Hello,

We are a young company that sells weeding by the hectare to organic carrot growers. Next spring we want our first modules on their fields, and after that about ten a year. Please design a laser weeding module: a small delta robot that carries a 10 W blue laser over the crop row, finds the weeds and burns their growing points.

Our carrier stops for each patch. From one stop the beam must reach 200 mm along the row and 70 mm across it, at growing points from ground level to 25 mm above. It must land within 1 mm and give each weed 10 J. Allow 2 seconds a weed, the longest move included, with the head running at 400 mm/s along the row. We may hang 0.5 kg of instruments on the head later.

Carrots up to 100 mm tall must pass beneath, in a strip 350 mm wide between whatever stands on the ground. The module may be 600 mm wide, 850 mm long and 700 mm high, knobs and bolt heads included. Two people lift it in and out, so 35 kg is the limit.

The carrier gives 24 V DC and 180 W at most, and talks over Ethernet. It picks the module up from above with M8 bolts, whose places we can still set. It also brings the hood that a class 4 laser needs under IEC 60825-1. The hood switch has two contacts, and opening the hood must stop beam and motion.

It works outdoors in dust and dew, on days of 35 °C in full sun.

Each module should cost us no more than €9,000 in parts and labour. We can't carry tooling that takes years to pay off.

Regards,
Field operations

# The design

## What the row asks of the robot

The field is long and narrow, 200 x 70 mm, with only 25 mm of height. The beam leaves the head well above the plant, so tilt matters: over 150 mm, 0.4° already moves the spot by 1 mm. The head must stay level without being steered.

Lens and crop height belong together. A 150 mm lens leaves 119 mm under the lowest screw head on the platform at its lowest working height. A 100 mm lens would leave 69 mm, too little for 100 mm carrots.

## Rails along the row

| Choice | Taken | Alternative | Why it loses |
|---|---|---|---|
| Axes | three horizontal rails along the row | three upright rails on a 200 mm radius | It needs a round field of 212 mm, of which the weeds use 40%. With 305 mm rods at full reach (276 mm out, 129 mm up), 400 mm/s of head speed needs 276/129 x 400 = 856 mm/s at a carriage |
| Drive | toothed belt | screw of 10 mm lead | 400 mm/s is 2,400 rpm, where a 24 V stepper has lost most of its torque; the belt needs 222 rpm |
| Frame | slotted aluminium profile, about 11 kg | steel tube with 3 mm walls | about 23 kg, which takes the module past 35 kg |
| Motors at the sides | upright | lying outward | 124 mm of motor and encoder from x = 200 mm makes 648 mm of width |

Two side rails face each other and a third hangs over the middle. When all carriages run together, the head follows them one to one along the row. The side carriages running against each other shift it across, and the top one changes its height.

Side travel is 315 mm and top travel 328 mm. At the worst corners of ±40 mm across and 155 to 190 mm platform height, 230 mm remain along the row.

## Seven rods that keep the beam upright

Three parallel 170 mm rods run from each side carriage to the platform. Two sets in different directions hold all three rotations. One 330 mm rod to the top carriage fixes the height. That is seven rods for six freedoms, so the side rods must be equally long. Each has a right-hand and a left-hand thread, and is set steplessly in a jig.

A centre rod of 420 mm would pull less on its carriage, but would raise the frame by about 107 mm, to some 727 mm. At 330 mm the height is 620 mm. Within the working heights, the 6 mm rod sees at most 110 N / (141/330) = 257 N at the drive's peak and buckles at about 1,100 N (π²EI/L², 330 mm).

## Force on each axis

The steepest pull is at 190 mm height: weight / (260/203 − 15.5/140) = 0.85 of the head's weight. With about 1.5 kg hanging, that is 13 N. I allow 21 N, plus 20 N of friction and 8 N for 4 m/s²: 49 N.

A NEMA 23 stepper gives about 1.0 N m at speed. On a 36-tooth AT3 pulley (17.2 mm pitch radius) that is 58 N, and its 1.9 N m holding torque gives 110 N. All three axes use the same motor. No gearbox is needed.

The belt is tensioned to 110 N a run so that neither goes slack. That puts 220 N on the shaft at rest. A 688 bearing in a bracket at the shaft's end takes an estimated 140 N of it. At the other end, the idler turns on two 686 bearings in a fork that a screw draws back.

Each carriage slides on open blocks with dry polymer liners, on two 10 mm tracks 74 mm apart. Dry liners hold no grease for dust to stick to. There are three blocks on a side carriage and four on the top one.

## Pieces, materials and processes

At ten a year, a €10,000 mould or die would add €1,000 to each module of the first year, over a tenth of its price. So the metal pieces made for this module are cut from profile, sheet, plate or bar, and castings are catalogue parts.

| Pieces | Material | Process and what it asks |
|---|---|---|
| Skids, uprights, posts, beams | aluminium 6063-T6 | sawn profile; straight cuts, few holes |
| Rails | 6063-T6, hard anodised | sawn and milled |
| Cross, near, end and switch plates, belt pads | 5052-H32 | laser-cut; flat outlines |
| Struts | 5052-H32 | laser-cut and bent |
| Carriage plates, yokes, clevis, motor mounts, forks, belt jaws | 6061-T6 | milled; rounded inside corners |
| Idlers, spacers, shims, pillars | 6061-T6 | turned |
| Rods | stainless steel 304 | cut and threaded |
| Laser case; its bottom lid | 6063-T6; 6061-T6 | sawn tube; milled |
| Control box | 5052-H32 | laser-cut, bent, welded, coated white |
| Lid gasket | EPDM foam | cut from sheet |
| Heat sink | 6063-T6 | sawn comb profile |
| Motion board | FR4 | etched and populated |

Bought parts include motors with encoders, drivers, belts, pulleys, guide blocks, polymer rod ends, laser, camera, computer and safety relay.

## The laser head

Two yokes clamp a short 20 x 40 profile between them and carry the six side balls. A dowel and a diamond pin locate each yoke. The laser hangs in a 60 mm square case. Its fan draws 2 litres a second through a filter and blows downward past the lens: 38 W / 2.4 W/K = 16 K of warming.

## Heat and power in a sealed box

The box holds 37 W of losses. Drivers and computer lie on its back wall, with a 14-fin heat sink directly behind them. The white coat takes up little sun. Box, sink and near plate shed about 3.6 W/K, so the walls run 37/3.6 = 10 K above the air in shade. In full sun I estimate about 60 °C inside. Drivers and relay are ordered for 65 °C, the computer for 70 °C.

The box stands upright on the near plate. Laid flat, its 270 mm would make the module at least 865 mm long.

Running drivers take 4.5 A, the other electronics 1.3 A and the laser 2 A. Together that is 187 W, so the laser fires only while the axes hold.

## Cables and stopping

The leads leave through three split glands, so plugs stay on. The laser cable follows the centre rod and has 260 mm of free length down to the head. Drip loops at the near end stay 138 mm above ground.

Stop button, key switch and hood contacts lie in both relay channels, and only the reset button restores power. The board ends any shot after 1.5 s. A light barrier on the top carriage blocks the steps at 144 and 225 mm platform height, before the rod ends bind at 136 and 262 mm.

## Assembly and service

1. Bracket the uprights to the skids. Build each beam with rail, carriage, stops and idler.
2. Bolt in the side axes, posts, plates, motors and belts, then the cross beams and the top axis.
3. Set the side rods in the jig. Fit the middle rods, the platform, the centre rod, then the remaining rods.
4. Fit the control box, camera, light and cables. Test the stop circuit, then home all axes together.

With the box lid off, every unit inside comes out forward. Belts are tensioned from the beam ends.

## Check against the brief

| Target | Verdict |
|---|---|
| 200 x 70 mm field | met: 230 x 80 mm |
| Growing points 0 to 25 mm | met: focus from −4.5 to 30.5 mm |
| 100 mm crop, 350 mm strip | met: 119 mm and 436 mm |
| Within 1 mm | to be tested; one encoder count is 108/4,000 = 0.027 mm; joint play, rod lengths and camera error must first be added up |
| 10 J | 10 W for 1 s; to be tested at the plant |
| Finding the weeds | camera and computer are built in; recognition isn't shown and needs trials on carrot rows |
| 2 s a weed | 270 mm of carriage travel takes 0.78 s, plus 1 s of light: 1.8 s; to be tested |
| 400 mm/s with 0.5 kg extra | met by calculation: 49 N needed, 58 N available |
| 600 x 850 x 700 mm | met: 535 x 770 x 620 mm, and about 805 mm long with the head at its far end |
| 35 kg | met by estimate: 24 kg budgeted, nearer 27.5 kg with the full box; to be weighed |
| 24 V, 180 W | met: 5.8 A, 139 W |
| M8 pick-up, Ethernet | open slots on top of both cross beams, 160 mm apart, but their nuts aren't in the model yet and the bolt places must be agreed with the buyer; Ethernet met: data socket |
| Hood contacts, IEC 60825-1 | interlock, key, lamp and reset are built in; a beam stop and warning labels are missing and must be added; to be assessed |
| 35 °C, sun, dust, dew | to be tested |
| Ten a year | no moulds or castings of our own; still to be confirmed that the rail and heat sink profiles can be had without a die of their own, and that lead times allow next spring |
| €9,000 | not costed, so parts and labour must be priced before release; stock materials, steppers without gearboxes and polymer joints serve it |

Weak spots that stay open:
- The barrier does not see one side carriage running forward alone; only the controller and the driver alarms guard against that. A further sensor must halt the axes in this case.
- There are no brakes. Friction and motor detent hold the head without power, which is to be tested. At the top carriage I estimate 25 N against a pull of 13 N; if it creeps, it needs a brake.
- Rails and belts are open and rely on the carrier's hood. The buyer has yet to confirm that it keeps hands and dirt out; if not, they need covers.
- With low sun straight on the heat sink, the box air may pass 60 °C slightly. Unless a heat sum keeps it below the 65 °C of drivers and relay, the sink needs a sunshade.

design.py (build123d, millimetres) builds the pieces and their assembly, and ends with product, the parts list, where each made piece names the folder of its shop programs. Its other words: bodies: what moves as one, the first standing still; joins: how the copies of a body hold; joints: a tree, each at 0 in the pose drawn; stops: copies that meet at the end of a range; loops: pins that close a linkage; couples: gears, screws, belts and cables; cables: drawn only; order: each copy with the way it comes from, and how far; show: about six seconds of the product at work; yearly: how many are made in a year; spec: the ratings, loads, sizes and flows of such a product; drives: what moves each axis; tools: tool points with their payload; tolerances: datums, sizes and fits that matter, by piece. Part 1 of 4:

FILE: design.py
"""Laser weeding module: a linear delta whose three belt axes lie along the crop row.

x runs across the row, y along it, z up. The axis sizes are given for the right-hand axis;
the left one is its mirror image, and the top one is the same axis turned face down.
"""
import math
from collections import defaultdict
from functools import cache

from build123d import *


PITCH = {3: 0.5, 4: 0.7, 5: 0.8, 6: 1, 8: 1.25}  # metric coarse threads
CLEAR = {3: 3.4, 4: 4.5, 5: 5.5, 6: 6.6, 8: 9}  # clearance holes
LEAD_IN = 0.3

# ---- frame: slotted profile 40, slot 8
PROFILE, PROFILE_R, PROFILE_CORE, PROFILE_WALL, SLOT_LIP = 40, 4, 6.8, 1.8, 4.3
SLOT_8 = [(4, 0), (4, SLOT_LIP), (6.2, SLOT_LIP), (6.2, PROFILE_WALL), (10.4, PROFILE_WALL), (10.4, 8.1), (6.25, 12.25)]  # half width, depth
CORNER_VOID, CORNER_VOID_R = 6, 2.2
BEAM_VOID = [(18.2, 7.8), (10.7, 7.8), (6.25, 12.25)]
LEG_X, FAR_LEG_Y = 238, 0
NEAR_LEG_Y, POST_YS = -380, (-400, -240)
SKID_OVERHANG = 160
SKID_LENGTH = FAR_LEG_Y - NEAR_LEG_Y + 2 * SKID_OVERHANG
BEAM_X, BEAM_Z, BEAM_END = LEG_X - PROFILE, 286, 50
BEAM_LENGTH = 480
BEAM_START, BEAM_FACE = BEAM_END - BEAM_LENGTH, BEAM_X - PROFILE / 2
BEAM_SLOTS = (BEAM_Z - PROFILE / 2, BEAM_Z + PROFILE / 2)
BEAM_THREAD = 24
PORTAL_Z = 570  # underside of the cross beams
BEAM_TOP = BEAM_Z + PROFILE
UPRIGHT_LENGTH, POST_LENGTH, CROSS_LENGTH = BEAM_TOP - PROFILE, PORTAL_Z - BEAM_TOP, 2 * BEAM_X + PROFILE
UPRIGHT_HOLES, BOLT_HOLE = [z - PROFILE for z in BEAM_SLOTS], 8.4
BRACKET, BRACKET_WIDTH, BRACKET_TIP, BRACKET_WALL, BRACKET_SEAT = 40, 36, 3, 3, 6.5
BRACKET_BOSS, BRACKET_BOSS_HOLE, BRACKET_BOSS_X = 10, 6.4, 12.5

# ---- plates across the frame
PLATE = 5
ARCH_TOP, ARCH_BAND, ARCH_OUTER_R, ARCH_INNER_R = 438, 40, 38, 30
ARCH_SPARE = [(-103, 418, 8), (103, 418, 8), (0, 405, 6), (0, 431, 6)]  # x, z, d
NEAR_BOTTOM = 189
NEAR_TOP, NEAR_SHOULDER, NEAR_WINDOW = 391, 165, [(-100, 262), (100, 262), (100, 371), (-100, 371)]
END_PLATE_X, END_PLATE_Z = (170, BEAM_X + PROFILE / 2), (222, BEAM_TOP)
SWITCH_PLATE_ARM = [(145, 262), (145, 209), (167, 209), (167, 226), (163, 230), (163, BEAM_Z - PROFILE)]  # it reaches round the belt

# ---- double rail
RAIL_Z, TRACK_D, TRACK_SPAN, TRACK_RISE = 249, 10, 74, 9
RAIL_WEB, RAIL_WEB_WIDTH, RAIL_NECK = 4, 66, 4
RAIL_SCREWS = [-443 + 70 * k for k in range(1, 7)]
RAIL_SPARE, RAIL_SPARE_Z = [-168], 229
RAIL_WINDOW, RAIL_WINDOW_WIDTH = (-420, -325), 18
RAIL_MARK = 0.5  # the depth of the V grooves that mark the two rows of holes
TRACK_X = BEAM_FACE - TRACK_RISE

# ---- bearing block for a 10 mm track
BLOCK_LENGTH, BLOCK_HEIGHT, BLOCK_IN, BLOCK_OUT, BLOCK_MOUTH = 29, 17, 8.5, 18, 1
BLOCK_HOLE, BLOCK_HOLE_SPAN, LINER_D, LINER_RIB, LINER_PLAY = 10, 16, 13, 0.6, 0.1
BLOCK_PIN_HOLE = 2.5
WEB_BACK = TRACK_X - TRACK_RISE

# ---- belt drive: AT3 x 10 belt, 36 teeth
BELT_Z, BELT_WIDTH, BELT_PITCH = 236, 10, 3
BELT_BACK, BELT_TOOTH, BELT_TIP, BELT_FLANK = 0.8, 1.1, 1.5, 25  # the standard AT3 tooth
BELT_ROOT = BELT_TIP + 2 * BELT_TOOTH * math.tan(math.radians(BELT_FLANK))
PULLEY_TEETH, PULLEY_D, PULLEY_FACE, FLANGE, PULLEY_FLANGE_D, PULLEY_HUB_D, PULLEY_HUB = 36, 34, 11, 1, 39, 22, 9
CLAMP_PAD = 5
AXLE_X = WEB_BACK + CLAMP_PAD + BELT_BACK + PULLEY_D / 2
BELT_SPAN = 486
MOTOR_Y = 99
IDLER_Y = MOTOR_Y - BELT_SPAN
IDLER_D, IDLER_FLANGE_D, IDLER_LIP, IDLER_LIP_D = PULLEY_D - 2 * BELT_TOOTH, 37, 1.5, 11
IDLER_WIDTH = PULLEY_FACE + 2 * FLANGE
BEARING_BORE, BEARING_D, BEARING_WIDTH, BEARING_RING = 6, 13, 5, 8.2  # 686
IDLER_BORE, IDLER_BORE_BAND = BEARING_D - 0.01, [-0.013, 0.005]  # N7; the fork's cheeks also keep the wheel on its bearings
FORK_HEIGHT, FORK_GAP, FORK_REACH, FORK_BACK, FORK_NOSE = 20, 14, 22, 8, 6
FORK_WIDTH = 2 * (AXLE_X - BEAM_FACE)  # it slides on the rail's back
AXLE_D = BEARING_BORE - 0.01  # g6: the standing inner rings slip on, and only the turning outer rings are tight
FORK_BORE = AXLE_D - 0.02  # the axle is pressed in
SHIM_D, SHIM = 8, FORK_GAP / 2 - BEARING_WIDTH - 0.1  # they slip into the fork with 0.1 to spare on each side

# ---- motor: NEMA 23
MOTOR, MOTOR_LENGTH, MOTOR_FLANGE, MOTOR_CORNER, MOTOR_HOLES, MOTOR_HOLE = 56.4, 82, 5, 10, 47.14, 5.2
MOTOR_PILOT, MOTOR_PILOT_HEIGHT, SHAFT_D, SHAFT_LENGTH, SHAFT_FLAT, SHAFT_FLAT_Z = 38.1, 1.6, 8, 35, 0.5, (-24, -4)
MOTOR_SEAMS, MOTOR_STEP = (12, 66), 0.4  # the stack between the end caps
MOTOR_Z = 258
ENCODER_X, ENCODER_WIDTH, ENCODER_HEIGHT = (-38, 26), 38, 42
MOTOR_PLATE, MOTOR_PLATE_BORE, MOTOR_HALF = 6, MOTOR_PILOT + 0.1, 29
BACK, BACK_HEIGHT, BACK_THREAD, BACK_SCREWS = 10, 58, 12, (-13, 13)
BACK_OFFSET = (BEAM_X - AXLE_X, BEAM_END + PLATE + BACK / 2 - MOTOR_Y)
MOTOR_SCREWS = [(a * MOTOR_HOLES / 2, b * MOTOR_HOLES / 2) for a in (-1, 1) for b in (-1, 1)]
INNER_SCREWS, OUTER_SCREWS = MOTOR_SCREWS[:2], MOTOR_SCREWS[2:]
MOTOR_PLATE_SCREWS = [(BACK_OFFSET[0] + s, BACK_OFFSET[1]) for s in BACK_SCREWS]
# The belt pulls with 220 N. A 688 bearing on the shaft's end takes 140 N, so the motor's bearings carry what 70 N on a free shaft would give them
END_BEARING_D, END_BEARING_RING, END_BEARING_LIP_D = 16, 10.6, 14
END_BEARING_BORE = END_BEARING_D - 0.01  # N7
SHAFT_JOURNAL, SHAFT_JOURNAL_D = 6, SHAFT_D - 0.02  # the motor is ordered with its shaft's end ground to f7, so that bearing slips on
OUTBOARD_BASE, OUTBOARD_HEIGHT, OUTBOARD_WALL, OUTBOARD_NOSE, OUTBOARD_RELIEF, OUTBOARD_THREAD, OUTBOARD_CHAMFER = 6.5, 30, 10, (-12, 9), 21, 11, 7
END_BEARING_Z = OUTBOARD_BASE - BEARING_WIDTH - OUTBOARD_HEIGHT - MOTOR_PLATE

# ---- side carriage; the web is drawn from its front lower corner
WEB, WEB_Z, WEB_LENGTH, WEB_HEIGHT = 8, 190, 125, 113
WEB_FACE = WEB_BACK - WEB
WEB_OUTLINE = [(0, 0), (WEB_LENGTH, 0), (WEB_LENGTH, 22), (47, 104), (47, WEB_HEIGHT), (0, WEB_HEIGHT)]
WEB_WINDOWS = [[(27, 50), (62, 50), (62, 63), (38, 90), (27, 90)], [(29, 13), (60, 13), (60, 39), (29, 39)], [(66, 13), (94, 13), (94, 29), (66, 29)]]
WINDOW_R, WEB_SPARE, WEB_THREAD = 3.5, (57, 82), 13
BLOCK_ROWS = (RAIL_Z - TRACK_SPAN / 2 - BLOCK_HOLE, RAIL_Z + TRACK_SPAN / 2 + BLOCK_HOLE)
LOWER_BLOCKS, UPPER_BLOCK = (BLOCK_LENGTH / 2, WEB_LENGTH - BLOCK_LENGTH / 2), BLOCK_LENGTH / 2
WEB_LOWER_HOLES = [(y + s * BLOCK_HOLE_SPAN / 2, BLOCK_ROWS[0] - WEB_Z) for y in LOWER_BLOCKS for s in (-1, 1)]
WEB_UPPER_HOLES = [(UPPER_BLOCK + s * BLOCK_HOLE_SPAN / 2, BLOCK_ROWS[1] - WEB_Z) for s in (-1, 1)]
CLAMP_Y, CLAMP_LENGTH, CLAMP_WIDTH, CLAMP_JAW, CLAMP_TEETH = 79, 49, 23, 4, 8  # 8 teeth for each end of the belt
CLAMP_HOLES = [(a * 9, b * 7.5) for a in (-1, 1) for b in (-1, 1)]
CLAMP_GROOVES = [BELT_PITCH * (k + 0.5) for k in range(-CLAMP_TEETH, CLAMP_TEETH)]
WEB_CLAMP_HOLES = [(CLAMP_Y + a, BELT_Z - WEB_Z + b) for a, b in CLAMP_HOLES]
SHELF, SHELF_NOSE_R, SHELF_THREAD, SHELF_SCREWS = 8, 6, 7, (6, 18, 100, 108)
SHELF_OUTLINE = [(0, 0), (54, 0), (54, 17), (41, 17), (12, WEB_LENGTH - 1), (0, WEB_LENGTH - 1), (0, 96), (9, 96), (28, 25), (0, 25)]
CSK_D, CSK_DEPTH = 6.72, 1.86  # ISO 10642 M3

# ---- top carriage
TOP_PLATE_LENGTH, TOP_PLATE_WIDTH, TOP_CLAMP_Y, TOP_BALL_Y = 90, 110, 66, 30
TOP_BLOCKS = (BLOCK_LENGTH / 2, TOP_PLATE_LENGTH - BLOCK_LENGTH / 2)
TOP_BLOCK_HOLES = [(y + s * BLOCK_HOLE_SPAN / 2, z - RAIL_Z) for y in TOP_BLOCKS for s in (-1, 1) for z in BLOCK_ROWS]
TOP_CLAMP_HOLES = [(TOP_CLAMP_Y + a, BELT_Z - RAIL_Z + b) for a, b in CLAMP_HOLES]
TOP_WINDOWS = [[(58, 10), (80, 10), (80, 36), (58, 36)], [(12, -38), (52, -38), (52, -24), (12, -24)]]
TOP_AXIS_Y, TOP_AXIS_LIFT = -440, PORTAL_Z - BEAM_X - PROFILE / 2
CROSS_HOLES = [z - RAIL_Z for z in BEAM_SLOTS]
# A fork light barrier looks across the centre rod's upper shank, which shades it while the platform is 144 to 225 mm high.
# The rod ends bind at 136 and 262 mm. Its sizes go from the top ball: across, along the row and down
BARRIER_GAP, BARRIER_ARM, BARRIER_BEAM, BARRIER_BACK, BARRIER_STANDOFF, BARRIER_STUD = 30, 10, 15, -25, 35, 6
BARRIER_HOLES = [((BARRIER_GAP + BARRIER_ARM) / 2, y) for y in (-1, -19)]
TOP_BARRIER_HOLES = [(TOP_BALL_Y - y, x) for x, y in BARRIER_HOLES]
TOP_SADDLE = (52, -47)

# ---- travel, by the carriages' front edges
TRAVEL = (-390, BEAM_END - WEB_LENGTH)
TOP_TRAVEL = (-390, -62)
LEFT_AT, RIGHT_AT, TOP_AT = -122, -107, -334
BELT_PHASE = (LEFT_AT + CLAMP_Y + CLAMP_GROOVES[0] - IDLER_Y) % BELT_PITCH  # the teeth lie in the jaws' grooves
STOP_LENGTH, STOP_WIDTH, STOP_HEIGHT, STOP_COUNTERBORE, STOP_SEAT, BUFFER_D, BUFFER = 16, 11, 26, 11, 4.5, 10, 3
# All three home switches stand at the control box's end, where the carriages can arrive together.
# Each trips at 2.4 to 3 mm and is set by its nuts to SENSOR_GAP with the carriage on the buffer, which gives less than that at full speed.
SENSOR_X, SENSOR_Z, TOP_SENSOR_Z, SENSOR_D, SENSOR_LENGTH, SENSOR_GAP = WEB_FACE + WEB / 2, 262, 220, 8, 60, 2
SENSOR_HOLE, SENSOR_Y, TOP_SENSOR_Y = SENSOR_D + 0.5, TRAVEL[0] - SENSOR_GAP, TOP_TRAVEL[1] + TOP_PLATE_LENGTH + SENSOR_GAP

# ---- rods with M6 rod ends
ROD_D, SIDE_ROD, EYE_D, EYE_WIDTH, BALL_D, BALL_WIDTH = 6, 170, 20, 7, 12.7, 9
CENTRE_ROD = 330
EYE_LIP, SHANK, SHANK_FLATS, SHANK_BORE, ROD_INSET, ROD_THREAD = 2, 30, 10, 14, 18, 18
SPACER_D, SPACER_BORE, SPACER, TOP_SPACER, LOW_SPACER, LOW_SPACER_D, LOW_SPACER_CONE, LOW_SPACER_NECK = 8.8, 6.2, 3, 11, 26, 14, 4, 1
LOW_SPACER_THREAD = 8
BALL_LIFT, BALL_WASHER = BALL_WIDTH / 2 + SPACER, 2  # the washer keeps the screw's head off the tilted eye
CARRIAGE_BALLS = {"middle": (105.5, 10, WEB_Z + SHELF + BALL_LIFT), "top": (WEB_FACE + WEB / 2, 40, WEB_Z + WEB_HEIGHT + BALL_LIFT), "low": (146, 117, WEB_Z - BALL_LIFT)}
SHELF_HOLES = [(WEB_FACE - CARRIAGE_BALLS[k][0], CARRIAGE_BALLS[k][1]) for k in ("middle", "low")]

# ---- platform, from the point between its two middle balls
MIDDLE_BALL_X = 10.5
HEAD_BALLS = {k: tuple(p - m + o for p, m, o in zip(ball, CARRIAGE_BALLS["middle"], (MIDDLE_BALL_X, 0, 0))) for k, ball in CARRIAGE_BALLS.items()}
CENTRE_BALL_Z = 35.5
YOKE, YOKE_R, YOKE_INNER_R = 6, 2, 3.5
MOUNT, MOUNT_R, MOUNT_CORE, MOUNT_FRONT, MOUNT_LENGTH, MOUNT_THREAD = 20, 1.5, 4.2, 18, 70, 13
SLOT_5, MOUNT_VOID = [(2.5, 0), (2.5, 1.8), (5.75, 1.8), (5.75, 3.2), (2.6, 6.35)], [(8.2, 2.5), (5, 2.5), (2.6, 4.9)]
MOUNT_BACK, MOUNT_Z = MOUNT_FRONT + MOUNT, BALL_LIFT + YOKE
MOUNT_HOLES = [(s * MOUNT / 2, MOUNT_FRONT + MOUNT / 2) for s in (-1, 1)]
UPPER_YOKE_Z, YOKE_BACK = MOUNT_Z + MOUNT_LENGTH, MOUNT_BACK - 0.5
# ISO 2338 dowels are pressed into the yokes, and slip into the mount's solid front corners and the laser's case
DOWEL_LENGTH, DOWEL_FIT, MOUNT_DOWEL, MOUNT_DOWEL_DEPTH, MOUNT_DOWEL_INSET = 10, 0.02, 2.5, 6, 2.1
MOUNT_DOWELS = [(s * (MOUNT - MOUNT_DOWEL_INSET), MOUNT_FRONT + MOUNT_DOWEL_INSET) for s in (-1, 1)]
# The second of each pair in the mount is a diamond pin with its lands along y: it clocks the yoke, and lets the holes' distance be 0.08 off
DIAMOND_D, DIAMOND_LAND, DIAMOND_ANGLE = MOUNT_DOWEL - 0.01, 0.4, 30
YOKE_POSITION, MOUNT_POSITION = 0.03, 0.05  # the zones for these holes: reamed in one setting on the mill, and through the bushes of one jig
CASE_DOWEL, CASE_DOWEL_IN, CASE_DOWEL_XS = 3, 7, (-22, 22)
LOWER_YOKE_OUTLINE = [(0, -8), (12, -8), (19, -1), (19, MOUNT_FRONT), (46, MOUNT_FRONT), (58, 28), (58, 118), (43, 118), (43, 47), (34, YOKE_BACK), (0, YOKE_BACK)]
YOKE_NOTCH, YOKE_RELIEF = 30.5, 2  # the notch round the case, and how far its corner reliefs stand from each side
UPPER_YOKE_OUTLINE = [(0, 25), (8, 17), (62.5, 17), (67.5, 22), (67.5, 46), (YOKE_NOTCH, 46), (YOKE_NOTCH, YOKE_BACK), (0, YOKE_BACK)]
STRUT, STRUT_WIDTH, STRUT_R, STRUT_ANGLE, STRUT_FOOT, STRUT_FRONT, STRUT_HOLE = 4, 10, 5, 60, 21, 22, 6
STRUT_X, STRUT_DROP = HEAD_BALLS["low"][0], MOUNT_LENGTH - STRUT
STRUT_RUN = STRUT_DROP / math.tan(math.radians(STRUT_ANGLE))
STRUT_LENGTH = 2 * STRUT_FOOT + STRUT_RUN
STRUT_SCREWS = (STRUT_FRONT + STRUT_HOLE, STRUT_FRONT + STRUT_LENGTH - STRUT_HOLE)
CLEVIS_BASE, CLEVIS_LENGTH, CLEVIS_X, CLEVIS_BOSS, CLEVIS_NOSE, CLEVIS_SCREWS = 5, 35, (-19.5, -4), 13, 6.5, (-12, 12)
TOP_CLEVIS_HOLES = [(TOP_BALL_Y + s, -MOUNT / 2) for s in CLEVIS_SCREWS]

# ---- laser head
CASE, CASE_WALL, CASE_R, CASE_LENGTH, CASE_Z, LID = 60, 2, 1, 119, -23.5, 2
CASE_Y = MOUNT_BACK + CASE / 2
SPIGOT, SPIGOT_SIDE = 2, CASE - 2 * CASE_WALL - 0.2  # on the bottom lid
INTAKE_D, INTAKE_Z, FILTER, FILTER_DEPTH, FILTER_MAT = 46, 86, 54, 7, 4  # in the wall that faces along the row
FILTER_HOLES = [(a * 20, b * 20) for a in (-1, 1) for b in (-1, 1)]  # 50 mm fan pattern
CASE_HOLES = [(s * MOUNT / 2, INTAKE_Z + s * 15) for s in (-1, 1)]  # a driver reaches them through the intake
CASE_DOWELS = [(x, UPPER_YOKE_Z + YOKE / 2 - CASE_Z) for x in CASE_DOWEL_XS]
PILLAR_D, PILLAR_THREAD, PILLAR_LENGTH = 6, 8, CASE_LENGTH - SPIGOT - 0.1  # short, so that the lids always clamp the case
PILLARS = [(a * 24, b * 24) for a in (-1, 1) for b in (-1, 1)]
DIODE, DIODE_HEIGHT, FAN_HEIGHT, BEAM_HOLE = 40, 70, 20, 14
FAN_HOLES = [(a * 16, b * 16) for a in (-1, 1) for b in (-1, 1)]  # 40 mm fan pattern, at both ends of the heat sink
LENS_DEPTH, LENS_FOCUS = 12, 150
FOCUS_DROP = LENS_FOCUS - CASE_Z - SPIGOT - LENS_DEPTH  # the focus lies from 4.5 mm under to 30.5 mm over the skids' soles
# 2 litres of air a second pass the filter, the fan, 526 mm2 between the fins and 576 mm2 in the bottom lid, at 45 Pa; 38 W warm them by 16 K.
SINK_CORE, SINK_RIM, SINK_FINS, SINK_FIN, SINK_PLENUMS = 11.5, 19, 32, 0.8, (3, 5)
OUTLET_RADIUS, OUTLET_WIDTH, OUTLET_ARC = (SINK_CORE + SINK_RIM) / 2, SINK_RIM - SINK_CORE, 50
LASER_INLET, LASER_SOCKET, LASER_SOCKET_DEPTH, LASER_PLUG, BARB = (22, -12), (7, 12.5), 9, 5, 0.6

# ---- control box on the near plate, by x, z and how far out from the plate. It is sealed, and powder-coated white inside and out against heat and sun
COVER, BOX_BACK, BOX_WIDTH, BOX_HEIGHT, BOX_DEPTH, BOX_FLOOR = 1.5, 2, 264, 270, 140, 198  # each sheet is bent to a radius of its thickness
BOX_Z, BOX_WINDOW, BOX_LID, BOX_SCREW_HOLE = BOX_FLOOR + BOX_HEIGHT / 2, (228, 234), (260, 266), 5
BOX_STUDS = [(s * 118, z) for s in (-1, 1) for z in (255, 375)]
LID_POST_D, LID_POST, GASKET = 7.1, 4, 4  # M4 clinch stand-offs stop the lid with its foam squeezed to 2.5
LID_OUT = BOX_DEPTH - COVER + LID_POST
BOX_LID_SCREWS = [(a * x, b * z) for x, z in ((41, 126), (123, 126), (123, 42)) for a in (-1, 1) for b in (-1, 1)]
DRIVER, DRIVER_XS, UNIT_Z, DRIVER_SPAN, DRIVER_EAR, DRIVER_PLUG = (34, 118, 75.5), (-95, -56, -17), 308, 112, 2, 10
COMPUTER, COMPUTER_X, COMPUTER_SPAN, COMPUTER_BASE = (45, 96, 110), 31, 118, 124
DIN_WIDTH, DIN_WEB, DIN_HEIGHT, DIN_SHEET, DIN_X, DIN_LENGTH, DIN_SPAN = 35, 27, 7.5, 1, 84, 58, 40  # top-hat rail to EN 60715
DIN_OUT = BOX_BACK + DIN_HEIGHT
DIN_UNITS = {"End clamp": (6, 48, 28), "Safety relay": (22.5, 98, 120), "Control fuse": (8, 64, 50), "Main fuse": (8, 64, 50), "Ground terminal": (6, 64, 50)}
DIN_ROW = [*DIN_UNITS, "End clamp"]
DIN_WIDTHS = [DIN_UNITS[name][0] for name in DIN_ROW]
DIN_XS = [DIN_X - sum(DIN_WIDTHS) / 2 + sum(DIN_WIDTHS[:k]) + width / 2 for k, width in enumerate(DIN_WIDTHS)]
DRIVER_STUDS = [(x, UNIT_Z + s * DRIVER_SPAN / 2) for x in DRIVER_XS for s in (-1, 1)]
COMPUTER_STUDS = [(COMPUTER_X, UNIT_Z + s * COMPUTER_SPAN / 2) for s in (-1, 1)]
DIN_STUDS = [(DIN_X + s * DIN_SPAN / 2, UNIT_Z) for s in (-1, 1)]
# The heat sink stands in the near plate's window with its fins upright, right behind drivers and computer.
# The box's back is left bare under all five, and they lie on it with thermal paste
COOLER_X, COOLER_Z, COOLER_WIDTH, COOLER_LENGTH, COOLER_BASE = -4, 264, 186, 105, 3
FIN_PLACES, FIN_PITCH, FIN_HEIGHT, FIN_ROOT, FIN_TIP, FIN_R = 16, 12, 40, 2, 1.8, 0.6
COOLER_LANES, COOLER_ROWS = (-42, 42), (-35, 0, 35)  # a fin is left out for each line of nuts
FIN_XS = [x for k in range(FIN_PLACES) if (x := FIN_PITCH * (k - (FIN_PLACES - 1) / 2)) not in COOLER_LANES]
COOLER_HOLES = [(x, COOLER_LENGTH / 2 + z) for x in COOLER_LANES for z in COOLER_ROWS]
COOLER_STUDS = [(COOLER_X + x, COOLER_Z + z) for x, z in COOLER_HOLES]
BOARD, BOARD_Z, BOARD_POST_D, BOARD_POST, BOARD_HOLE = (130, 76, 1.6), 410, 4.2, 8, 3.2
BOARD_HOLES = [(a * (BOARD[0] / 2 - 4), b * (BOARD[1] / 2 - 4)) for a in (-1, 0, 1) for b in (-1, 1)]
BOARD_POSTS = [(x, BOARD_Z + z) for x, z in BOARD_HOLES]
PLUGS = {"left driver": (-44, -32), "right driver": (-26, -32), "top driver": (14, -32), "supply": (32, -31), "switched supply": (46, -31), "laser": (-58, -16), "barrier": (-59, 3), "left switch": (-59, 17),
         "light bar": (59, -14), "top switch": (59, 1), "right switch": (59, 17), "warning": (-46, 32), "computer": (20, 32), "monitor": (36, 32)}  # on the board
# Split M25 glands close round leads that have their plugs on. Each insert has a hole for each lead, on a ring from the top.
GLAND_D, GLAND_FLATS, GLAND_HEIGHT, GLAND_THREAD, GLAND_NUT, GLAND_RING, GLAND_Z, GLAND_ROOM = 25, 32, 12, 10, 6, 6.2, 222, 39
SWITCH_LEAD = 2  # three cores in a PUR sheath
GLAND_LEADS = {"Left gland": {"laser": 4, "barrier": 3, "top encoder": 4, "top motor": 5, "motor": 5, "encoder": 4},
               "Middle gland": {"fuse in": 3.5, "camera": 4, "light bar": 3.5, "fuse out": 3.5},
               "Right gland": {"motor": 5, "right switch": SWITCH_LEAD, "top switch": SWITCH_LEAD, "left switch": SWITCH_LEAD, "encoder": 4}}
GLANDS = {"left": ("Left gland", -110), "middle": ("Middle gland", 0), "right": ("Right gland", 110)}
GLAND_SPOTS = [(x, GLAND_Z) for _, x in GLANDS.values()]
GROMMET, GROMMET_BORE, GROMMET_X = 20, 16, 146  # outside the box; a home switch's plug passes through it
STOP_BUTTON_D, KEY_D, SOCKET_D, PANEL_PLAY, CONTROLS_Z, SOCKETS_OUT = 22, 19, 16, 0.4, 410, 110
STOP_DEPTH, KEY_DEPTH, SOCKET_DEPTH = 46, 36, 18
CONTROLS = {"Stop button": ("Stop contacts", 75, STOP_BUTTON_D), "Key switch": ("Key contacts", 25, KEY_D), "Reset button": ("Reset contacts", -25, KEY_D), "Warning lamp": ("Lamp holder", -75, KEY_D)}
SOCKETS = {"Data socket": -32, "Hood socket": 30, "Supply socket": 86}  # in the box's floor
CLIP, CLIP_HOLE, CLIP_WALL, CLIP_MOUTH, CLIP_REACH = 8, (6.4, 11), 1.2, 2.5, 8.5
HANGERS = {"switches": ((-51, 222), (1, 0)), "barrier": ((42, 244), (0, 1)), "top drive": ((112, 300), (-1, 0))}  # clips on the near plate: x and z, and the way of the mouth
SADDLE, SADDLE_HEIGHT, SADDLE_GROOVES = 12, 6, {"barrier": (9, 3), "laser": (14, 4)}  # from its screw, and wide
LOOP_X, LOOP_Z = -112, 400  # the fixed leg and the foot of the loop that follows the top carriage
FUSE_AT, FUSE_TILT, FUSE_LUG, STANDOFF, STANDOFF_STUD = (86, 216), 11, 3, 30, 4
# Camera and light bar hang on the top beam's side, opposite the cable loop. The camera sees from y = -325 to 225; the beam works from -180 to 140.
CAMERA_Y, CAMERA_PLATE, CAMERA_PLATE_SIZE, CAMERA_DROP, CAMERA_SIZE = -50, 3, (50, 74), 38, (29, 42, 29)
CAMERA_HOLES = [(a * 10, b * 10 - CAMERA_DROP) for a in (-1, 1) for b in (-1, 1)]
CAMERA_PLATE_HOLES = [(-14, 0), (14, 0)]
LIGHT_Y, LIGHT, LIGHT_DROP, LIGHT_HOLES = -190, (200, 20, 24), 34, [(-80, 0), (80, 0)]

X, Y, Z = Vector(1, 0, 0), Vector(0, 1, 0), Vector(0, 0, 1)
UP, DOWN = (Align.CENTER, Align.CENTER, Align.MIN), (Align.CENTER, Align.CENTER, Align.MAX)


# ------------------------------------------------------------------ features

def both_sides(half):
    """An outline from its half at x >= 0."""
    return [*half, *[(-x, y) for x, y in reversed(half) if x]]


def outline(points, outer=0, inner=0):
    """A polygon with its outside and inside corners rounded."""
    if sum(a[0] * b[1] - a[1] * b[0] for a, b in zip(points, points[1:] + points[:1])) < 0:
        points = points[::-1]
    with BuildSketch(mode=Mode.PRIVATE) as sketch:
        Polygon(*points, align=None)
        for a, b, c in zip(points[-1:] + points, points, points[1:] + points[:1]):
            turn = (b[0] - a[0]) * (c[1] - b[1]) - (b[1] - a[1]) * (c[0] - b[0])
            if turn and (radius := outer if turn > 0 else inner):
                fillet(sketch.vertices().sort_by_distance((*b, 0))[0], radius)
    return sketch.sketch


def holes(points, d, plane=Plane.XY):
    """Through holes, square to a plane."""
    with Locations(*[plane.location * Pos(*p) for p in points]):
        Cylinder(d / 2, 1500, mode=Mode.SUBTRACT)


def tapped(at, along, d, depth, drilled=True):
    """A blind thread, with the tap drill three pitches deeper."""
    with Locations(Plane(at, z_dir=along)):
        Cylinder(d / 2, depth, align=UP, mode=Mode.SUBTRACT)
        if drilled:
            core, floor = (d - PITCH[d]) / 2, depth + 3 * PITCH[d]
            Cylinder(core, floor, align=UP, mode=Mode.SUBTRACT)
            with Locations((0, 0, floor)):
                Cone(core, 0, 0.6 * core, align=UP, mode=Mode.SUBTRACT)


def turned(points):
    """A body of revolution about z from (radius, z) points."""
    with BuildPart(mode=Mode.PRIVATE) as body:
        with BuildSketch(Plane.XZ):
            Polygon(*points, align=None)
        revolve(axis=Axis.Z)
    return body.part


@cache
def profile_section(cell, cells):
    """Slotted profile of one or two cells, which lie along y."""
    slot, void, core, radius = (SLOT_8, BEAM_VOID, PROFILE_CORE, PROFILE_R) if cell == PROFILE else (SLOT_5, MOUNT_VOID, MOUNT_CORE, MOUNT_R)
    centres = [(k - (cells - 1) / 2) * cell for k in range(cells)]
    with BuildSketch(mode=Mode.PRIVATE) as sketch:
        RectangleRounded(cell, cell * cells, radius)
        faces = [Pos(0, y) * Rot(0, 0, a) for y in centres for a in (90, -90)] + [Pos(0, centres[-1]), Pos(0, centres[0]) * Rot(0, 0, 180)]
        with Locations(*faces):
            Polygon(*both_sides([(w, cell / 2 - d) for w, d in reversed(slot)]), align=None, mode=Mode.SUBTRACT)
        with Locations(*[(0, y) for y in centres]):
            Circle(core / 2, mode=Mode.SUBTRACT)
        if cells > 1:
            Polygon(*both_sides([*[(x, -y) for x, y in reversed(void)], *void]), align=None, mode=Mode.SUBTRACT)
        if cell == PROFILE:
            inset = 2 * PROFILE_WALL + CORNER_VOID
            with GridLocations(cell - inset, cell * cells - inset, 2, 2):
                RectangleRounded(CORNER_VOID, CORNER_VOID, CORNER_VOID_R, mode=Mode.SUBTRACT)
    return sketch.sketch


def bar(length, bolts=()):
    """A length of 40 x 40 profile along z, drilled along x for M8 bolts."""
    with BuildPart() as piece:
        extrude(profile_section(PROFILE, 1), length, dir=Z)
        if bolts:
            holes([(0, z) for z in bolts], BOLT_HOLE, Plane.YZ)
    return piece.part


# ------------------------------------------------------------------ frame

@cache
def make_skid():
    return bar(SKID_LENGTH)


@cache
def make_upright():
    return bar(UPRIGHT_LENGTH, UPRIGHT_HOLES)


@cache
def make_post():
    return bar(POST_LENGTH)


@cache
def make_cross_beam():
    return bar(CROSS_LENGTH, [CROSS_LENGTH / 2 + x for x in CROSS_HOLES])


@cache
def make_beam():
    with BuildPart() as piece:
        extrude(profile_section(PROFILE, 2), BEAM_LENGTH, dir=Z)
        for z in BEAM_SLOTS:
            tapped((0, z - BEAM_Z, 0), Z, 8, BEAM_THREAD, drilled=False)
            tapped((0, z - BEAM_Z, BEAM_LENGTH), -Z, 8, BEAM_THREAD, drilled=False)
    return piece.part


@cache
def make_cross_plate():
    outer, bottom = BEAM_X + PROFILE / 2, BEAM_Z - PROFILE
    with BuildPart() as piece:
        with BuildSketch() as arch:
            Polygon(*both_sides([(BEAM_FACE, ARCH_TOP - ARCH_BAND), (BEAM_FACE, bottom), (outer, bottom), (outer, ARCH_TOP)]), align=None)
            fillet(arch.vertices().group_by(Axis.Y)[1], ARCH_INNER_R)
            fillet(arch.vertices().group_by(Axis.Y)[-1], ARCH_OUTER_R)
            fillet(arch.vertices().group_by(Axis.Y)[0], PROFILE_R)
        extrude(amount=PLATE, dir=Z)
        holes([(s * BEAM_X, z) for s in (-1, 1) for z in BEAM_SLOTS], CLEAR[8])
        for x, z, d in ARCH_SPARE:
            holes([(x, z)], d)
    return piece.part


@cache
def make_near_plate():
    outer, shoulder = BEAM_X + PROFILE / 2, BEAM_Z + PROFILE
    with BuildPart() as piece:
        extrude(outline(both_sides([(outer, NEAR_BOTTOM), (outer, shoulder), (NEAR_SHOULDER, shoulder), (NEAR_SHOULDER, NEAR_TOP)]), PROFILE_R, ARCH_INNER_R), PLATE, dir=Z)  # above its lower edge
        holes([(s * BEAM_X, z) for s in (-1, 1) for z in BEAM_SLOTS], CLEAR[8])
        holes([(s * AXLE_X, BELT_Z) for s in (-1, 1)], CLEAR[5])
        holes([(s * SENSOR_X, SENSOR_Z) for s in (-1, 1)], SENSOR_HOLE)
        extrude(outline(NEAR_WINDOW, PROFILE_R), PLATE, dir=Z, mode=Mode.SUBTRACT)
        holes([(s * GROMMET_X, GLAND_Z) for s in (-1, 1)], GROMMET)
        holes(GLAND_SPOTS, GLAND_ROOM)
        holes(BOX_STUDS, CLEAR[6])
        holes([FUSE_AT], 3)
    return piece.part


@cache
def make_end_plate():
    with BuildPart() as piece:
        extrude(outline([(END_PLATE_X[i], END_PLATE_Z[k]) for i, k in ((0, 0), (1, 0), (1, 1), (0, 1))], PROFILE_R), PLATE, dir=Z)
        holes([(BEAM_X, z) for z in BEAM_SLOTS], CLEAR[8])
        holes([(AXLE_X, BELT_Z)], CLEAR[5])
    return piece.part


@cache
def make_switch_plate():
    """It lies under the top motor's mount, and carries that axis's home switch."""
    outer = BEAM_X + PROFILE / 2
    with BuildPart() as piece:
        extrude(outline([*SWITCH_PLATE_ARM, (outer, BEAM_Z - PROFILE), (outer, BEAM_TOP), (BEAM_FACE, BEAM_TOP)], YOKE_R, WINDOW_R), PLATE, dir=Z)
        holes([(BEAM_X, z) for z in BEAM_SLOTS], CLEAR[8])
        holes([(SENSOR_X, TOP_SENSOR_Z)], SENSOR_HOLE)
    return piece.part


@cache
def make_corner_bracket():
    """Die-cast, for profile 40: its legs lie along x and z."""
    slope = Plane(((BRACKET + BRACKET_TIP) / 2, 0, (BRACKET + BRACKET_TIP) / 2), x_dir=Y, z_dir=X + Z)
    with BuildPart() as piece:
        with BuildSketch(Plane.XZ):
            Polygon((0, 0), (BRACKET, 0), (BRACKET, BRACKET_TIP), (BRACKET_TIP, BRACKET), (0, BRACKET), align=None)
        extrude(amount=BRACKET_WIDTH / 2, both=True)
        with BuildPart(mode=Mode.SUBTRACT):
            with BuildSketch(slope):
                RectangleRounded(BRACKET_WIDTH - 2 * BRACKET_WALL, (BRACKET - BRACKET_TIP) * math.sqrt(2) - 2 * BRACKET_WALL, 5)
                with GridLocations(2 * BRACKET_BOSS_X, 0, 2, 1):
                    Circle(BRACKET_BOSS / 2, mode=Mode.SUBTRACT)
            extrude(amount=-BRACKET)
            with Locations((BRACKET_WALL, 0, BRACKET_WALL)):
                Box(BRACKET, BRACKET, BRACKET, align=(Align.MIN, Align.CENTER, Align.MIN), mode=Mode.INTERSECT)
        with BuildSketch(Plane.XZ):
            Polygon((1, 1), (30, 1), (30, BRACKET_SEAT), (BRACKET_SEAT, BRACKET_SEAT), (BRACKET_SEAT, 30), (1, 30), align=None)
        extrude(amount=9, both=True)
        with BuildSketch(slope):
            with GridLocations(2 * BRACKET_BOSS_X, 0, 2, 1):
                Circle(BRACKET_BOSS_HOLE / 2)
        extrude(amount=-14, mode=Mode.SUBTRACT)
        for plane in (Plane((PROFILE / 2, 0, 0)), Plane((0, 0, PROFILE / 2), z_dir=X)):
            holes([(0, 0)], 8.5, plane)
    return piece.part


SLOT_NUTS = {8: (20, [(3.9, -0.8), (3.9, -SLOT_LIP), (6.75, -SLOT_LIP), (6.75, -8), (5, -10.5)]), 5: (9, [(2.4, -0.6), (2.4, -1.8), (4.2, -1.8), (4.2, -3.6), (2.8, -5)])}


@cache
def make_slot_nut(slot, d):
    """The profile's face is z = 0, and the slot runs along x."""
    length, half = SLOT_NUTS[slot]
    with BuildPart() as piece:
        with BuildSketch(Plane.YZ):
            Polygon(*both_sides(half), align=None)
        extrude(amount=length / 2, both=True)
        holes([(0, 0)], d)
    return piece.part


# ------------------------------------------------------------------ rail, carriages and drive

@cache
def rail_section(hand):
    """x across the rail from its middle, y up from its back."""
    with BuildSketch(mode=Mode.PRIVATE) as sketch:
        Rectangle(RAIL_WEB_WIDTH, RAIL_WEB, align=(Align.CENTER, Align.MIN))
        for s in (-1, 1):
            with Locations((s * TRACK_SPAN / 2, TRACK_RISE)):
                Circle(TRACK_D / 2)
                Rectangle(RAIL_NECK, TRACK_D, rotation=-s * 45, align=(Align.CENTER, Align.MAX))
        with Locations(*[(hand * (RAIL_Z - z), RAIL_WEB) for z in (BEAM_SLOTS[0], RAIL_SPARE_Z)]):
            RegularPolygon(RAIL_MARK, 4, mode=Mode.SUBTRACT)
    return sketch.sketch


def rail(hand):
    """x along the rail from its idler end, z up from its back."""
    across = lambda z: hand * (RAIL_Z - z)
    with BuildPart() as piece:
        extrude(Plane.YZ * rail_section(hand), BEAM_LENGTH, dir=X)
        holes([(y - BEAM_START, across(BEAM_SLOTS[0])) for y in RAIL_SCREWS], CLEAR[6])
        holes([(y - BEAM_START, across(RAIL_SPARE_Z)) for y in RAIL_SPARE], CLEAR[6])
        with BuildSketch():
            with Locations((sum(RAIL_WINDOW) / 2 - BEAM_START, across(BELT_Z))):
                SlotOverall(RAIL_WINDOW[1] - RAIL_WINDOW[0], RAIL_WINDOW_WIDTH)
        extrude(amount=RAIL_WEB, mode=Mode.SUBTRACT)
    return piece.part


@cache
def make_right_rail():
    return rail(1)


@cache
def make_left_rail():
    return rail(-1)


@cache
def make_bearing_block():
    """The track runs along y; x points to the rail's back, z to its middle."""
    with BuildPart() as piece:
        with BuildSketch(Plane.XZ):
            Polygon((-TRACK_RISE, -BLOCK_OUT), (BLOCK_HEIGHT - TRACK_RISE, -BLOCK_OUT), (BLOCK_HEIGHT - TRACK_RISE, -BLOCK_MOUTH), (-BLOCK_MOUTH, -BLOCK_MOUTH), (-BLOCK_MOUTH, BLOCK_IN), (-TRACK_RISE, BLOCK_IN), align=None)
            Circle(LINER_D / 2, mode=Mode.SUBTRACT)
        extrude(amount=BLOCK_LENGTH / 2, both=True)
        Cylinder(LINER_D / 2 + LINER_RIB, 3, rotation=(90, 0, 0), mode=Mode.SUBTRACT)
        holes([(s * BLOCK_HOLE_SPAN / 2, -BLOCK_HOLE) for s in (-1, 1)], 6, Plane.YZ)
        with Locations((0, 0, -BLOCK_OUT)):
            Cylinder(BLOCK_PIN_HOLE / 2, 2 * BLOCK_PIN_HOLE, align=UP, mode=Mode.SUBTRACT)
    return piece.part


@cache
def make_liner():
    with BuildPart() as piece:
        Cylinder(LINER_D / 2, BLOCK_LENGTH, rotation=(90, 0, 0))
        Cylinder(LINER_D / 2 + LINER_RIB, 3, rotation=(90, 0, 0))
        holes([(0, 0)], TRACK_D + LINER_PLAY, Plane.XZ)
        with Locations((-BLOCK_MOUTH, 0, -BLOCK_MOUTH)):
            Box(LINER_D, BLOCK_LENGTH, LINER_D, align=(Align.MIN, Align.CENTER, Align.MIN), mode=Mode.SUBTRACT)
    return piece.part


@cache
def make_web():
    """z = -WEB / 2 or WEB / 2 lies on the blocks, so the shelf's screws are sunk from both faces."""
    with BuildPart() as piece:
        extrude(outline(WEB_OUTLINE, inner=WINDOW_R), WEB / 2, both=True)
        for window in WEB_WINDOWS:
            extrude(outline(window, WINDOW_R), WEB, both=True, mode=Mode.SUBTRACT)
        holes(WEB_UPPER_HOLES, CLEAR[6])
        holes(WEB_LOWER_HOLES, 5)
        holes([*WEB_CLAMP_HOLES, WEB_SPARE], CLEAR[3])
        for face in (Plane.XY.offset(WEB / 2), Plane.XY.reverse().offset(WEB / 2)):
            with Locations(*[Plane((y, SHELF / 2, face.origin.Z), z_dir=face.z_dir) for y in SHELF_SCREWS]):
                CounterSinkHole(CLEAR[3] / 2, CSK_D / 2, counter_sink_angle=90)
        tapped((CARRIAGE_BALLS["top"][1], WEB_HEIGHT, 0), -Y, 6, WEB_THREAD)  # its 1 mm walls bear about 25 MPa
    return piece.part


@cache
def make_shelf():
    """x inward from the web, y along the rail."""
    with BuildPart() as piece:
        with BuildSketch() as plan:
            add(outline(SHELF_OUTLINE, inner=WINDOW_R))
            for corner, radius in zip(SHELF_OUTLINE[1:3], (YOKE_R, SHELF_NOSE_R)):
                fillet(plan.vertices().sort_by_distance((*corner, 0))[0], radius)
        extrude(amount=SHELF / 2, both=True)
        holes(SHELF_HOLES, 6)
        for y in SHELF_SCREWS:
            tapped((0, y, 0), X, 3, SHELF_THREAD)
    return piece.part


@cache
def make_top_plate():
    with BuildPart() as piece:
        with BuildSketch():
            RectangleRounded(TOP_PLATE_LENGTH, TOP_PLATE_WIDTH, YOKE_R, align=(Align.MIN, Align.CENTER))
        extrude(amount=WEB / 2, both=True)
        for window in TOP_WINDOWS:
            extrude(outline(window, WINDOW_R), WEB, both=True, mode=Mode.SUBTRACT)
        holes(TOP_BLOCK_HOLES, CLEAR[6])
        holes(TOP_CLAMP_HOLES, CLEAR[3])
        holes(TOP_CLEVIS_HOLES + TOP_BARRIER_HOLES, 4)
        holes([TOP_SADDLE], 6)
    return piece.part


@cache
def make_belt_pad():
    with BuildPart() as piece:
        with BuildSketch():
            RectangleRounded(CLAMP_LENGTH, CLAMP_WIDTH, YOKE_R)
        extrude(amount=CLAMP_PAD)
        holes(CLAMP_HOLES, CLEAR[3])
    return piece.part


@cache
def make_belt_jaw():
    """Its teeth, on top, take the two ends of the belt. Its screws are fast in it, so only their nuts need a tool."""
    with BuildPart() as piece:
        Box(CLAMP_LENGTH, CLAMP_WIDTH, CLAMP_JAW, align=DOWN)
        with BuildSketch(Plane.XZ):
            with Locations(*[(x, 0) for x in CLAMP_GROOVES]):
                Polygon(*both_sides([(BELT_TIP / 2, -BELT_TOOTH), (BELT_ROOT / 2, 0)]), align=None)
        extrude(amount=CLAMP_WIDTH, both=True, mode=Mode.SUBTRACT)
        holes(CLAMP_HOLES, 3)
    return piece.part

@cache
def make_belt():
    """x runs from the idler to the pulley."""
    # An open length whose two ends meet in the jaw; it is drawn closed, with teeth on the free runs only
    land = PULLEY_D / 2
    teeth = [BELT_PHASE + BELT_PITCH * k for k in range(1, BELT_SPAN // BELT_PITCH - 4)]
    tooth = [(-BELT_ROOT / 2, 0), (-BELT_TIP / 2, BELT_TOOTH), (BELT_TIP / 2, BELT_TOOTH), (BELT_ROOT / 2, 0)]
    run = [(0, IDLER_D / 2), (BELT_TIP / 2, IDLER_D / 2), (BELT_ROOT / 2, land), *[(x + u, land - v) for x in teeth for u, v in tooth], (BELT_SPAN, land)]
    with BuildPart() as piece:
        with BuildSketch():
            SlotCenterPoint((BELT_SPAN / 2, 0), (BELT_SPAN, 0), PULLEY_D + 2 * BELT_BACK)
            Circle(IDLER_D / 2, mode=Mode.SUBTRACT)
            with Locations((BELT_SPAN, 0)):
                Circle(land, mode=Mode.SUBTRACT)
            add(Face(Wire.make_polygon([*[(x, -y) for x, y in run], *reversed(run)])), mode=Mode.SUBTRACT)
        extrude(amount=BELT_WIDTH / 2, both=True)
    return piece.part


@cache
def make_pulley():
    top = IDLER_WIDTH / 2
    with BuildPart() as piece:
        with BuildSketch():
            Circle(PULLEY_D / 2)
            with PolarLocations(PULLEY_D / 2, PULLEY_TEETH):
                Polygon((0.1, -BELT_ROOT / 2), (0.1, BELT_ROOT / 2), (-BELT_TOOTH, BELT_TIP / 2), (-BELT_TOOTH, -BELT_TIP / 2), align=None, mode=Mode.SUBTRACT)
        extrude(amount=PULLEY_FACE / 2, both=True)
        with Locations((0, 0, -top), (0, 0, top - FLANGE)):
            Cylinder(PULLEY_FLANGE_D / 2, FLANGE, align=UP)
        with Locations((0, 0, top)):
            Cylinder(PULLEY_HUB_D / 2, PULLEY_HUB, align=UP)
        holes([(0, 0)], SHAFT_D)
        tapped((0, 0, top + PULLEY_HUB / 2), -X, 4, PULLEY_HUB_D, drilled=False)
    return piece.part


@cache
def make_idler():
    half, face, seat = IDLER_WIDTH / 2, PULLEY_FACE / 2, IDLER_LIP - IDLER_WIDTH / 2
    with BuildPart() as piece:
        add(turned([(IDLER_LIP_D / 2, -half), (IDLER_FLANGE_D / 2, -half), (IDLER_FLANGE_D / 2, -face), (IDLER_D / 2, -face), (IDLER_D / 2, face), (IDLER_FLANGE_D / 2, face), (IDLER_FLANGE_D / 2, half),
                    (IDLER_BORE / 2 + 0.5, half), (IDLER_BORE / 2, half - 0.5), (IDLER_BORE / 2, seat), (IDLER_LIP_D / 2, seat)]))
    return piece.part


@cache
def make_idler_fork():
    """The axle lies along y through the origin; the tension screw enters the back along x."""
    back = -FORK_REACH - FORK_BACK
    with BuildPart() as piece:
        with BuildSketch():
            with Locations((back, 0)):
                Rectangle(FORK_NOSE - back, FORK_HEIGHT, align=(Align.MIN, Align.CENTER))
            RectangleRounded(2 * FORK_REACH, FORK_GAP, WINDOW_R, mode=Mode.SUBTRACT)
        extrude(amount=FORK_WIDTH / 2, both=True)
        with Locations(Plane((0, -FORK_HEIGHT / 2, 0), z_dir=-Y)):
            CounterSinkHole(FORK_BORE / 2, FORK_BORE / 2 + LEAD_IN, counter_sink_angle=90)
        tapped((back, 0, 0), X, 5, FORK_BACK + 1, drilled=False)
    return piece.part


def sleeve(d, length, bore=SPACER_BORE):
    with BuildPart() as piece:
        Cylinder(d / 2, length, align=UP)
        Hole(bore / 2)
    return piece.part


@cache
def make_idler_shim():
    return sleeve(SHIM_D, SHIM)


@cache
def make_motor_plate():
    """About the motor's axis, x outward."""
    back = (BACK_OFFSET[0] - PROFILE / 2, BACK_OFFSET[0] + PROFILE / 2, BACK_OFFSET[1] - BACK / 2)
    with BuildPart() as piece:
        extrude(outline([(back[0], back[2]), (back[1], back[2]), (back[1], MOTOR_HALF), (-MOTOR_HALF, MOTOR_HALF), (-MOTOR_HALF, -MOTOR_HALF), (back[0], -MOTOR_HALF)], YOKE_R, WINDOW_R), MOTOR_PLATE / 2, both=True)
        holes([(0, 0)], MOTOR_PLATE_BORE)
        chamfer([e for e in piece.edges().filter_by(GeomType.CIRCLE) if e.radius > MOTOR_PILOT / 2], LEAD_IN)
        holes(INNER_SCREWS, 5)
        holes(OUTER_SCREWS + MOTOR_PLATE_SCREWS, CLEAR[5])
    return piece.part


@cache
def make_shaft_bracket():
    """It hangs under the motor plate, outside the belt. The shaft centres it, and then its two screws are tightened."""
    wall, (nose_x, nose_y) = MOTOR_HALF - OUTBOARD_WALL, OUTBOARD_NOSE
    with BuildPart() as piece:
        extrude(outline([(MOTOR_HALF, -MOTOR_HALF), (MOTOR_HALF, MOTOR_HALF), (wall, MOTOR_HALF), (nose_x, nose_y), (nose_x, -nose_y), (wall, -MOTOR_HALF)]), OUTBOARD_BASE, dir=Z)
        with BuildSketch(Plane.XY.offset(OUTBOARD_BASE)):
            with Locations((wall, 0)):
                Rectangle(OUTBOARD_WALL, 2 * MOTOR_HALF, align=(Align.MIN, Align.CENTER))
            Circle(OUTBOARD_RELIEF, mode=Mode.SUBTRACT)
        extrude(amount=OUTBOARD_HEIGHT - OUTBOARD_BASE)
        chamfer(piece.edges().group_by(Axis.Z)[0].sort_by(Axis.X)[-1], OUTBOARD_CHAMFER)
        holes([(0, 0)], END_BEARING_LIP_D)
        with Locations((0, 0, OUTBOARD_BASE)):
            CounterSinkHole(END_BEARING_BORE / 2, END_BEARING_BORE / 2 + LEAD_IN, BEARING_WIDTH, counter_sink_angle=90)
        for x, y in OUTER_SCREWS:
            tapped((x, y, OUTBOARD_HEIGHT), -Z, 5, OUTBOARD_THREAD)
    return piece.part


MOTOR_BACK_HOLES = [(0, z - MOTOR_Z) for z in BEAM_SLOTS]


@cache
def make_motor_back():
    with BuildPart() as piece:
        Box(PROFILE, BACK_HEIGHT, BACK, align=(Align.CENTER, Align.MIN, Align.CENTER))
        holes(MOTOR_BACK_HOLES, CLEAR[8])
        for x in BACK_SCREWS:
            tapped((x, 0, 0), Y, 5, BACK_THREAD)
    return piece.part


@cache
def make_motor():
    """Its face is z = 0; the leads leave toward -x."""
    with BuildPart() as piece:
        with BuildSketch():
            RectangleRounded(MOTOR, MOTOR, 4)
        extrude(amount=MOTOR_FLANGE)
        for start, end, step in zip((MOTOR_FLANGE, *MOTOR_SEAMS), (*MOTOR_SEAMS, MOTOR_LENGTH), (0, MOTOR_STEP, 0)):
            with BuildSketch(Plane.XY.offset(start)):
                Rectangle(MOTOR - 2 * step, MOTOR - 2 * step)
                with GridLocations(MOTOR - 2 * step, MOTOR - 2 * step, 2, 2):
                    RectangleRounded(2 * MOTOR_CORNER, 2 * MOTOR_CORNER, 6, mode=Mode.SUBTRACT)
            extrude(amount=end - start)
        Cylinder(MOTOR_PILOT / 2, MOTOR_PILOT_HEIGHT, align=DOWN)
        with Locations((-MOTOR / 2, 0, MOTOR_LENGTH - 7)):
            Box(8, 14, 9)
        holes([(0, 0)], SHAFT_D + 0.1)
        holes(MOTOR_SCREWS, MOTOR_HOLE)
    return piece.part


@cache
def make_motor_shaft():
    with BuildPart() as piece:
        with Locations((0, 0, -SHAFT_LENGTH)):
            Cylinder(SHAFT_JOURNAL_D / 2, SHAFT_JOURNAL, align=UP)
        with Locations((0, 0, SHAFT_JOURNAL - SHAFT_LENGTH)):
            Cylinder(SHAFT_D / 2, SHAFT_LENGTH - SHAFT_JOURNAL + MOTOR_LENGTH + 20, align=UP)
        ends = piece.edges().filter_by(GeomType.CIRCLE).sort_by(Axis.Z)
        chamfer([ends[0], ends[-1]], LEAD_IN)
        with Locations((SHAFT_FLAT - SHAFT_D, 0, SHAFT_FLAT_Z[0])):
            Box(SHAFT_D, SHAFT_D, SHAFT_FLAT_Z[1] - SHAFT_FLAT_Z[0], align=UP, mode=Mode.SUBTRACT)
    return piece.part


@cache
def make_encoder():
    with BuildPart() as piece:
        with BuildSketch():
            with Locations((sum(ENCODER_X) / 2, 0)):
                RectangleRounded(ENCODER_X[1] - ENCODER_X[0], ENCODER_WIDTH, 4)
        extrude(amount=ENCODER_HEIGHT)
        fillet(piece.edges().group_by(Axis.Z)[-1], 3)
        with Locations((ENCODER_X[0], -10, 26)):
            Box(13, 14, 12)
        Cylinder((SHAFT_D + 0.1) / 2, 20.1, align=UP, mode=Mode.SUBTRACT)
    return piece.part


@cache
def make_stop_block():
    with BuildPart() as piece:
        Box(STOP_HEIGHT, STOP_LENGTH, STOP_WIDTH, align=UP)
        with Locations((0, 0, STOP_WIDTH)):
            CounterBoreHole(CLEAR[6] / 2, STOP_COUNTERBORE / 2, STOP_WIDTH - STOP_SEAT)
    return piece.part


@cache
def make_buffer():
    with BuildPart() as piece:
        Cone(0.42 * BUFFER_D, BUFFER_D / 2, BUFFER, align=DOWN)
    return piece.part


@cache
def make_home_switch():
    with BuildPart() as piece:
        Cylinder(SENSOR_D / 2, SENSOR_LENGTH, align=UP)
        chamfer(piece.edges().filter_by(GeomType.CIRCLE), 0.6)
    return piece.part


# ------------------------------------------------------------------ rods

def rod(centres):
    with BuildPart() as piece:
        Cylinder(ROD_D / 2, centres - 2 * ROD_INSET, align=UP)
        chamfer(piece.edges().filter_by(GeomType.CIRCLE), 0.7)
    return piece.part


@cache
def make_side_rod():
    return rod(SIDE_ROD)


@cache
def make_centre_rod():
    return rod(CENTRE_ROD)


@cache
def make_rod_end():
    """The ball's centre is the origin, and the shank runs along x."""
    ring = (EYE_D - EYE_WIDTH) / 2
    with BuildPart() as piece:
        with BuildSketch(Plane.YZ.offset(14)) as shank:
            RegularPolygon(SHANK_FLATS / 2, 6, major_radius=False)
        extrude(amount=SHANK - 14)
        with BuildSketch(Plane.YZ.offset(7.5)) as neck:
            Polygon(*[(v.X * 1.05, v.Y * 0.5) for v in RegularPolygon(SHANK_FLATS / 2, 6, major_radius=False, mode=Mode.PRIVATE).vertices().sort_by(lambda v: math.atan2(v.Y, v.X))], align=None)
        loft([shank.sketch.face(), neck.sketch.face()], ruled=True)
        with BuildSketch(Plane.XZ) as eye:
            Polygon((0, -EYE_LIP), (ring - 0.5, -EYE_LIP), (ring + 1.5, -EYE_WIDTH / 2), (EYE_D / 2, -EYE_WIDTH / 2), (EYE_D / 2, EYE_WIDTH / 2), (ring + 1.5, EYE_WIDTH / 2), (ring - 0.5, EYE_LIP), (0, EYE_LIP), align=None)
            fillet(eye.vertices().group_by(Axis.X)[-1], 1.9)
        revolve(eye.sketch, Axis.Z)
        Sphere(BALL_D / 2 + 0.02, mode=Mode.SUBTRACT)
        tapped((SHANK, 0, 0), -X, 6, SHANK_BORE, drilled=False)
    return piece.part


@cache
def make_ball():
    with BuildPart() as piece:
        Sphere(BALL_D / 2)
        Box(BALL_D, BALL_D, BALL_WIDTH, mode=Mode.INTERSECT)
        Hole(3.02)
    return piece.part


@cache
def make_ball_spacer():
    return sleeve(SPACER_D, SPACER, 6)  # tapped M6


@cache
def make_ball_washer():
    return sleeve(SPACER_D, BALL_WASHER)


@cache
def make_top_spacer():
    return sleeve(SPACER_D, TOP_SPACER, 6)  # tapped M6


@cache
def make_low_spacer():
    neck = LOW_SPACER - LOW_SPACER_NECK
    with BuildPart() as piece:
        add(turned([(0, 0), (LOW_SPACER_D / 2, 0), (LOW_SPACER_D / 2, neck - LOW_SPACER_CONE), (SPACER_D / 2, neck), (SPACER_D / 2, LOW_SPACER), (0, LOW_SPACER)]))
        tapped((0, 0, 0), Z, 6, LOW_SPACER_THREAD, drilled=False)
        with Locations((0, 0, LOW_SPACER_THREAD)):
            Cylinder(SPACER_BORE / 2, LOW_SPACER, align=UP, mode=Mode.SUBTRACT)
    return piece.part


@cache
def make_cable_tie():
    """Round the rod, on the origin, and the cable beside it along x."""
    with BuildPart() as piece:
        for grow, mode in ((0.8, Mode.ADD), (0, Mode.SUBTRACT)):
            with BuildSketch():
                Circle(ROD_D / 2 + grow)
                with Locations((5, 0)):
                    Circle(2.2 + grow)
            extrude(amount=1.25, both=True, mode=mode)
        with Locations((8.5, 0)):
            Box(2.4, 3.5, 3.5)
    return piece.part


# ------------------------------------------------------------------ platform and laser head

LOWER_YOKE_M6 = [(s * HEAD_BALLS[k][0], HEAD_BALLS[k][1]) for k in ("middle", "low") for s in (-1, 1)]
UPPER_YOKE_M6 = [(s * HEAD_BALLS["top"][0], HEAD_BALLS["top"][1]) for s in (-1, 1)]
UPPER_YOKE_M4, LOWER_YOKE_M4 = ([(s * STRUT_X, y) for s in (-1, 1)] for y in STRUT_SCREWS)


def yoke(plan, balls, struts):
    with BuildPart() as piece:
        extrude(plan, YOKE, dir=Z)
        holes(balls, 6)
        holes(struts, 4)
        holes(MOUNT_HOLES, CLEAR[5])
        holes(MOUNT_DOWELS, MOUNT_DOWEL - DOWEL_FIT)
    return piece.part


def reamed(at, along, d, depth):
    """A blind dowel hole that ends in the drill's point."""
    with Locations(Plane(at, z_dir=along)):
        Cylinder(d / 2, depth, align=UP, mode=Mode.SUBTRACT)
        with Locations((0, 0, depth)):
            Cone(d / 2, 0, 0.3 * d, align=UP, mode=Mode.SUBTRACT)


@cache
def make_lower_yoke():
    return yoke(outline(both_sides(LOWER_YOKE_OUTLINE), YOKE_R, YOKE_INNER_R), LOWER_YOKE_M6, LOWER_YOKE_M4)
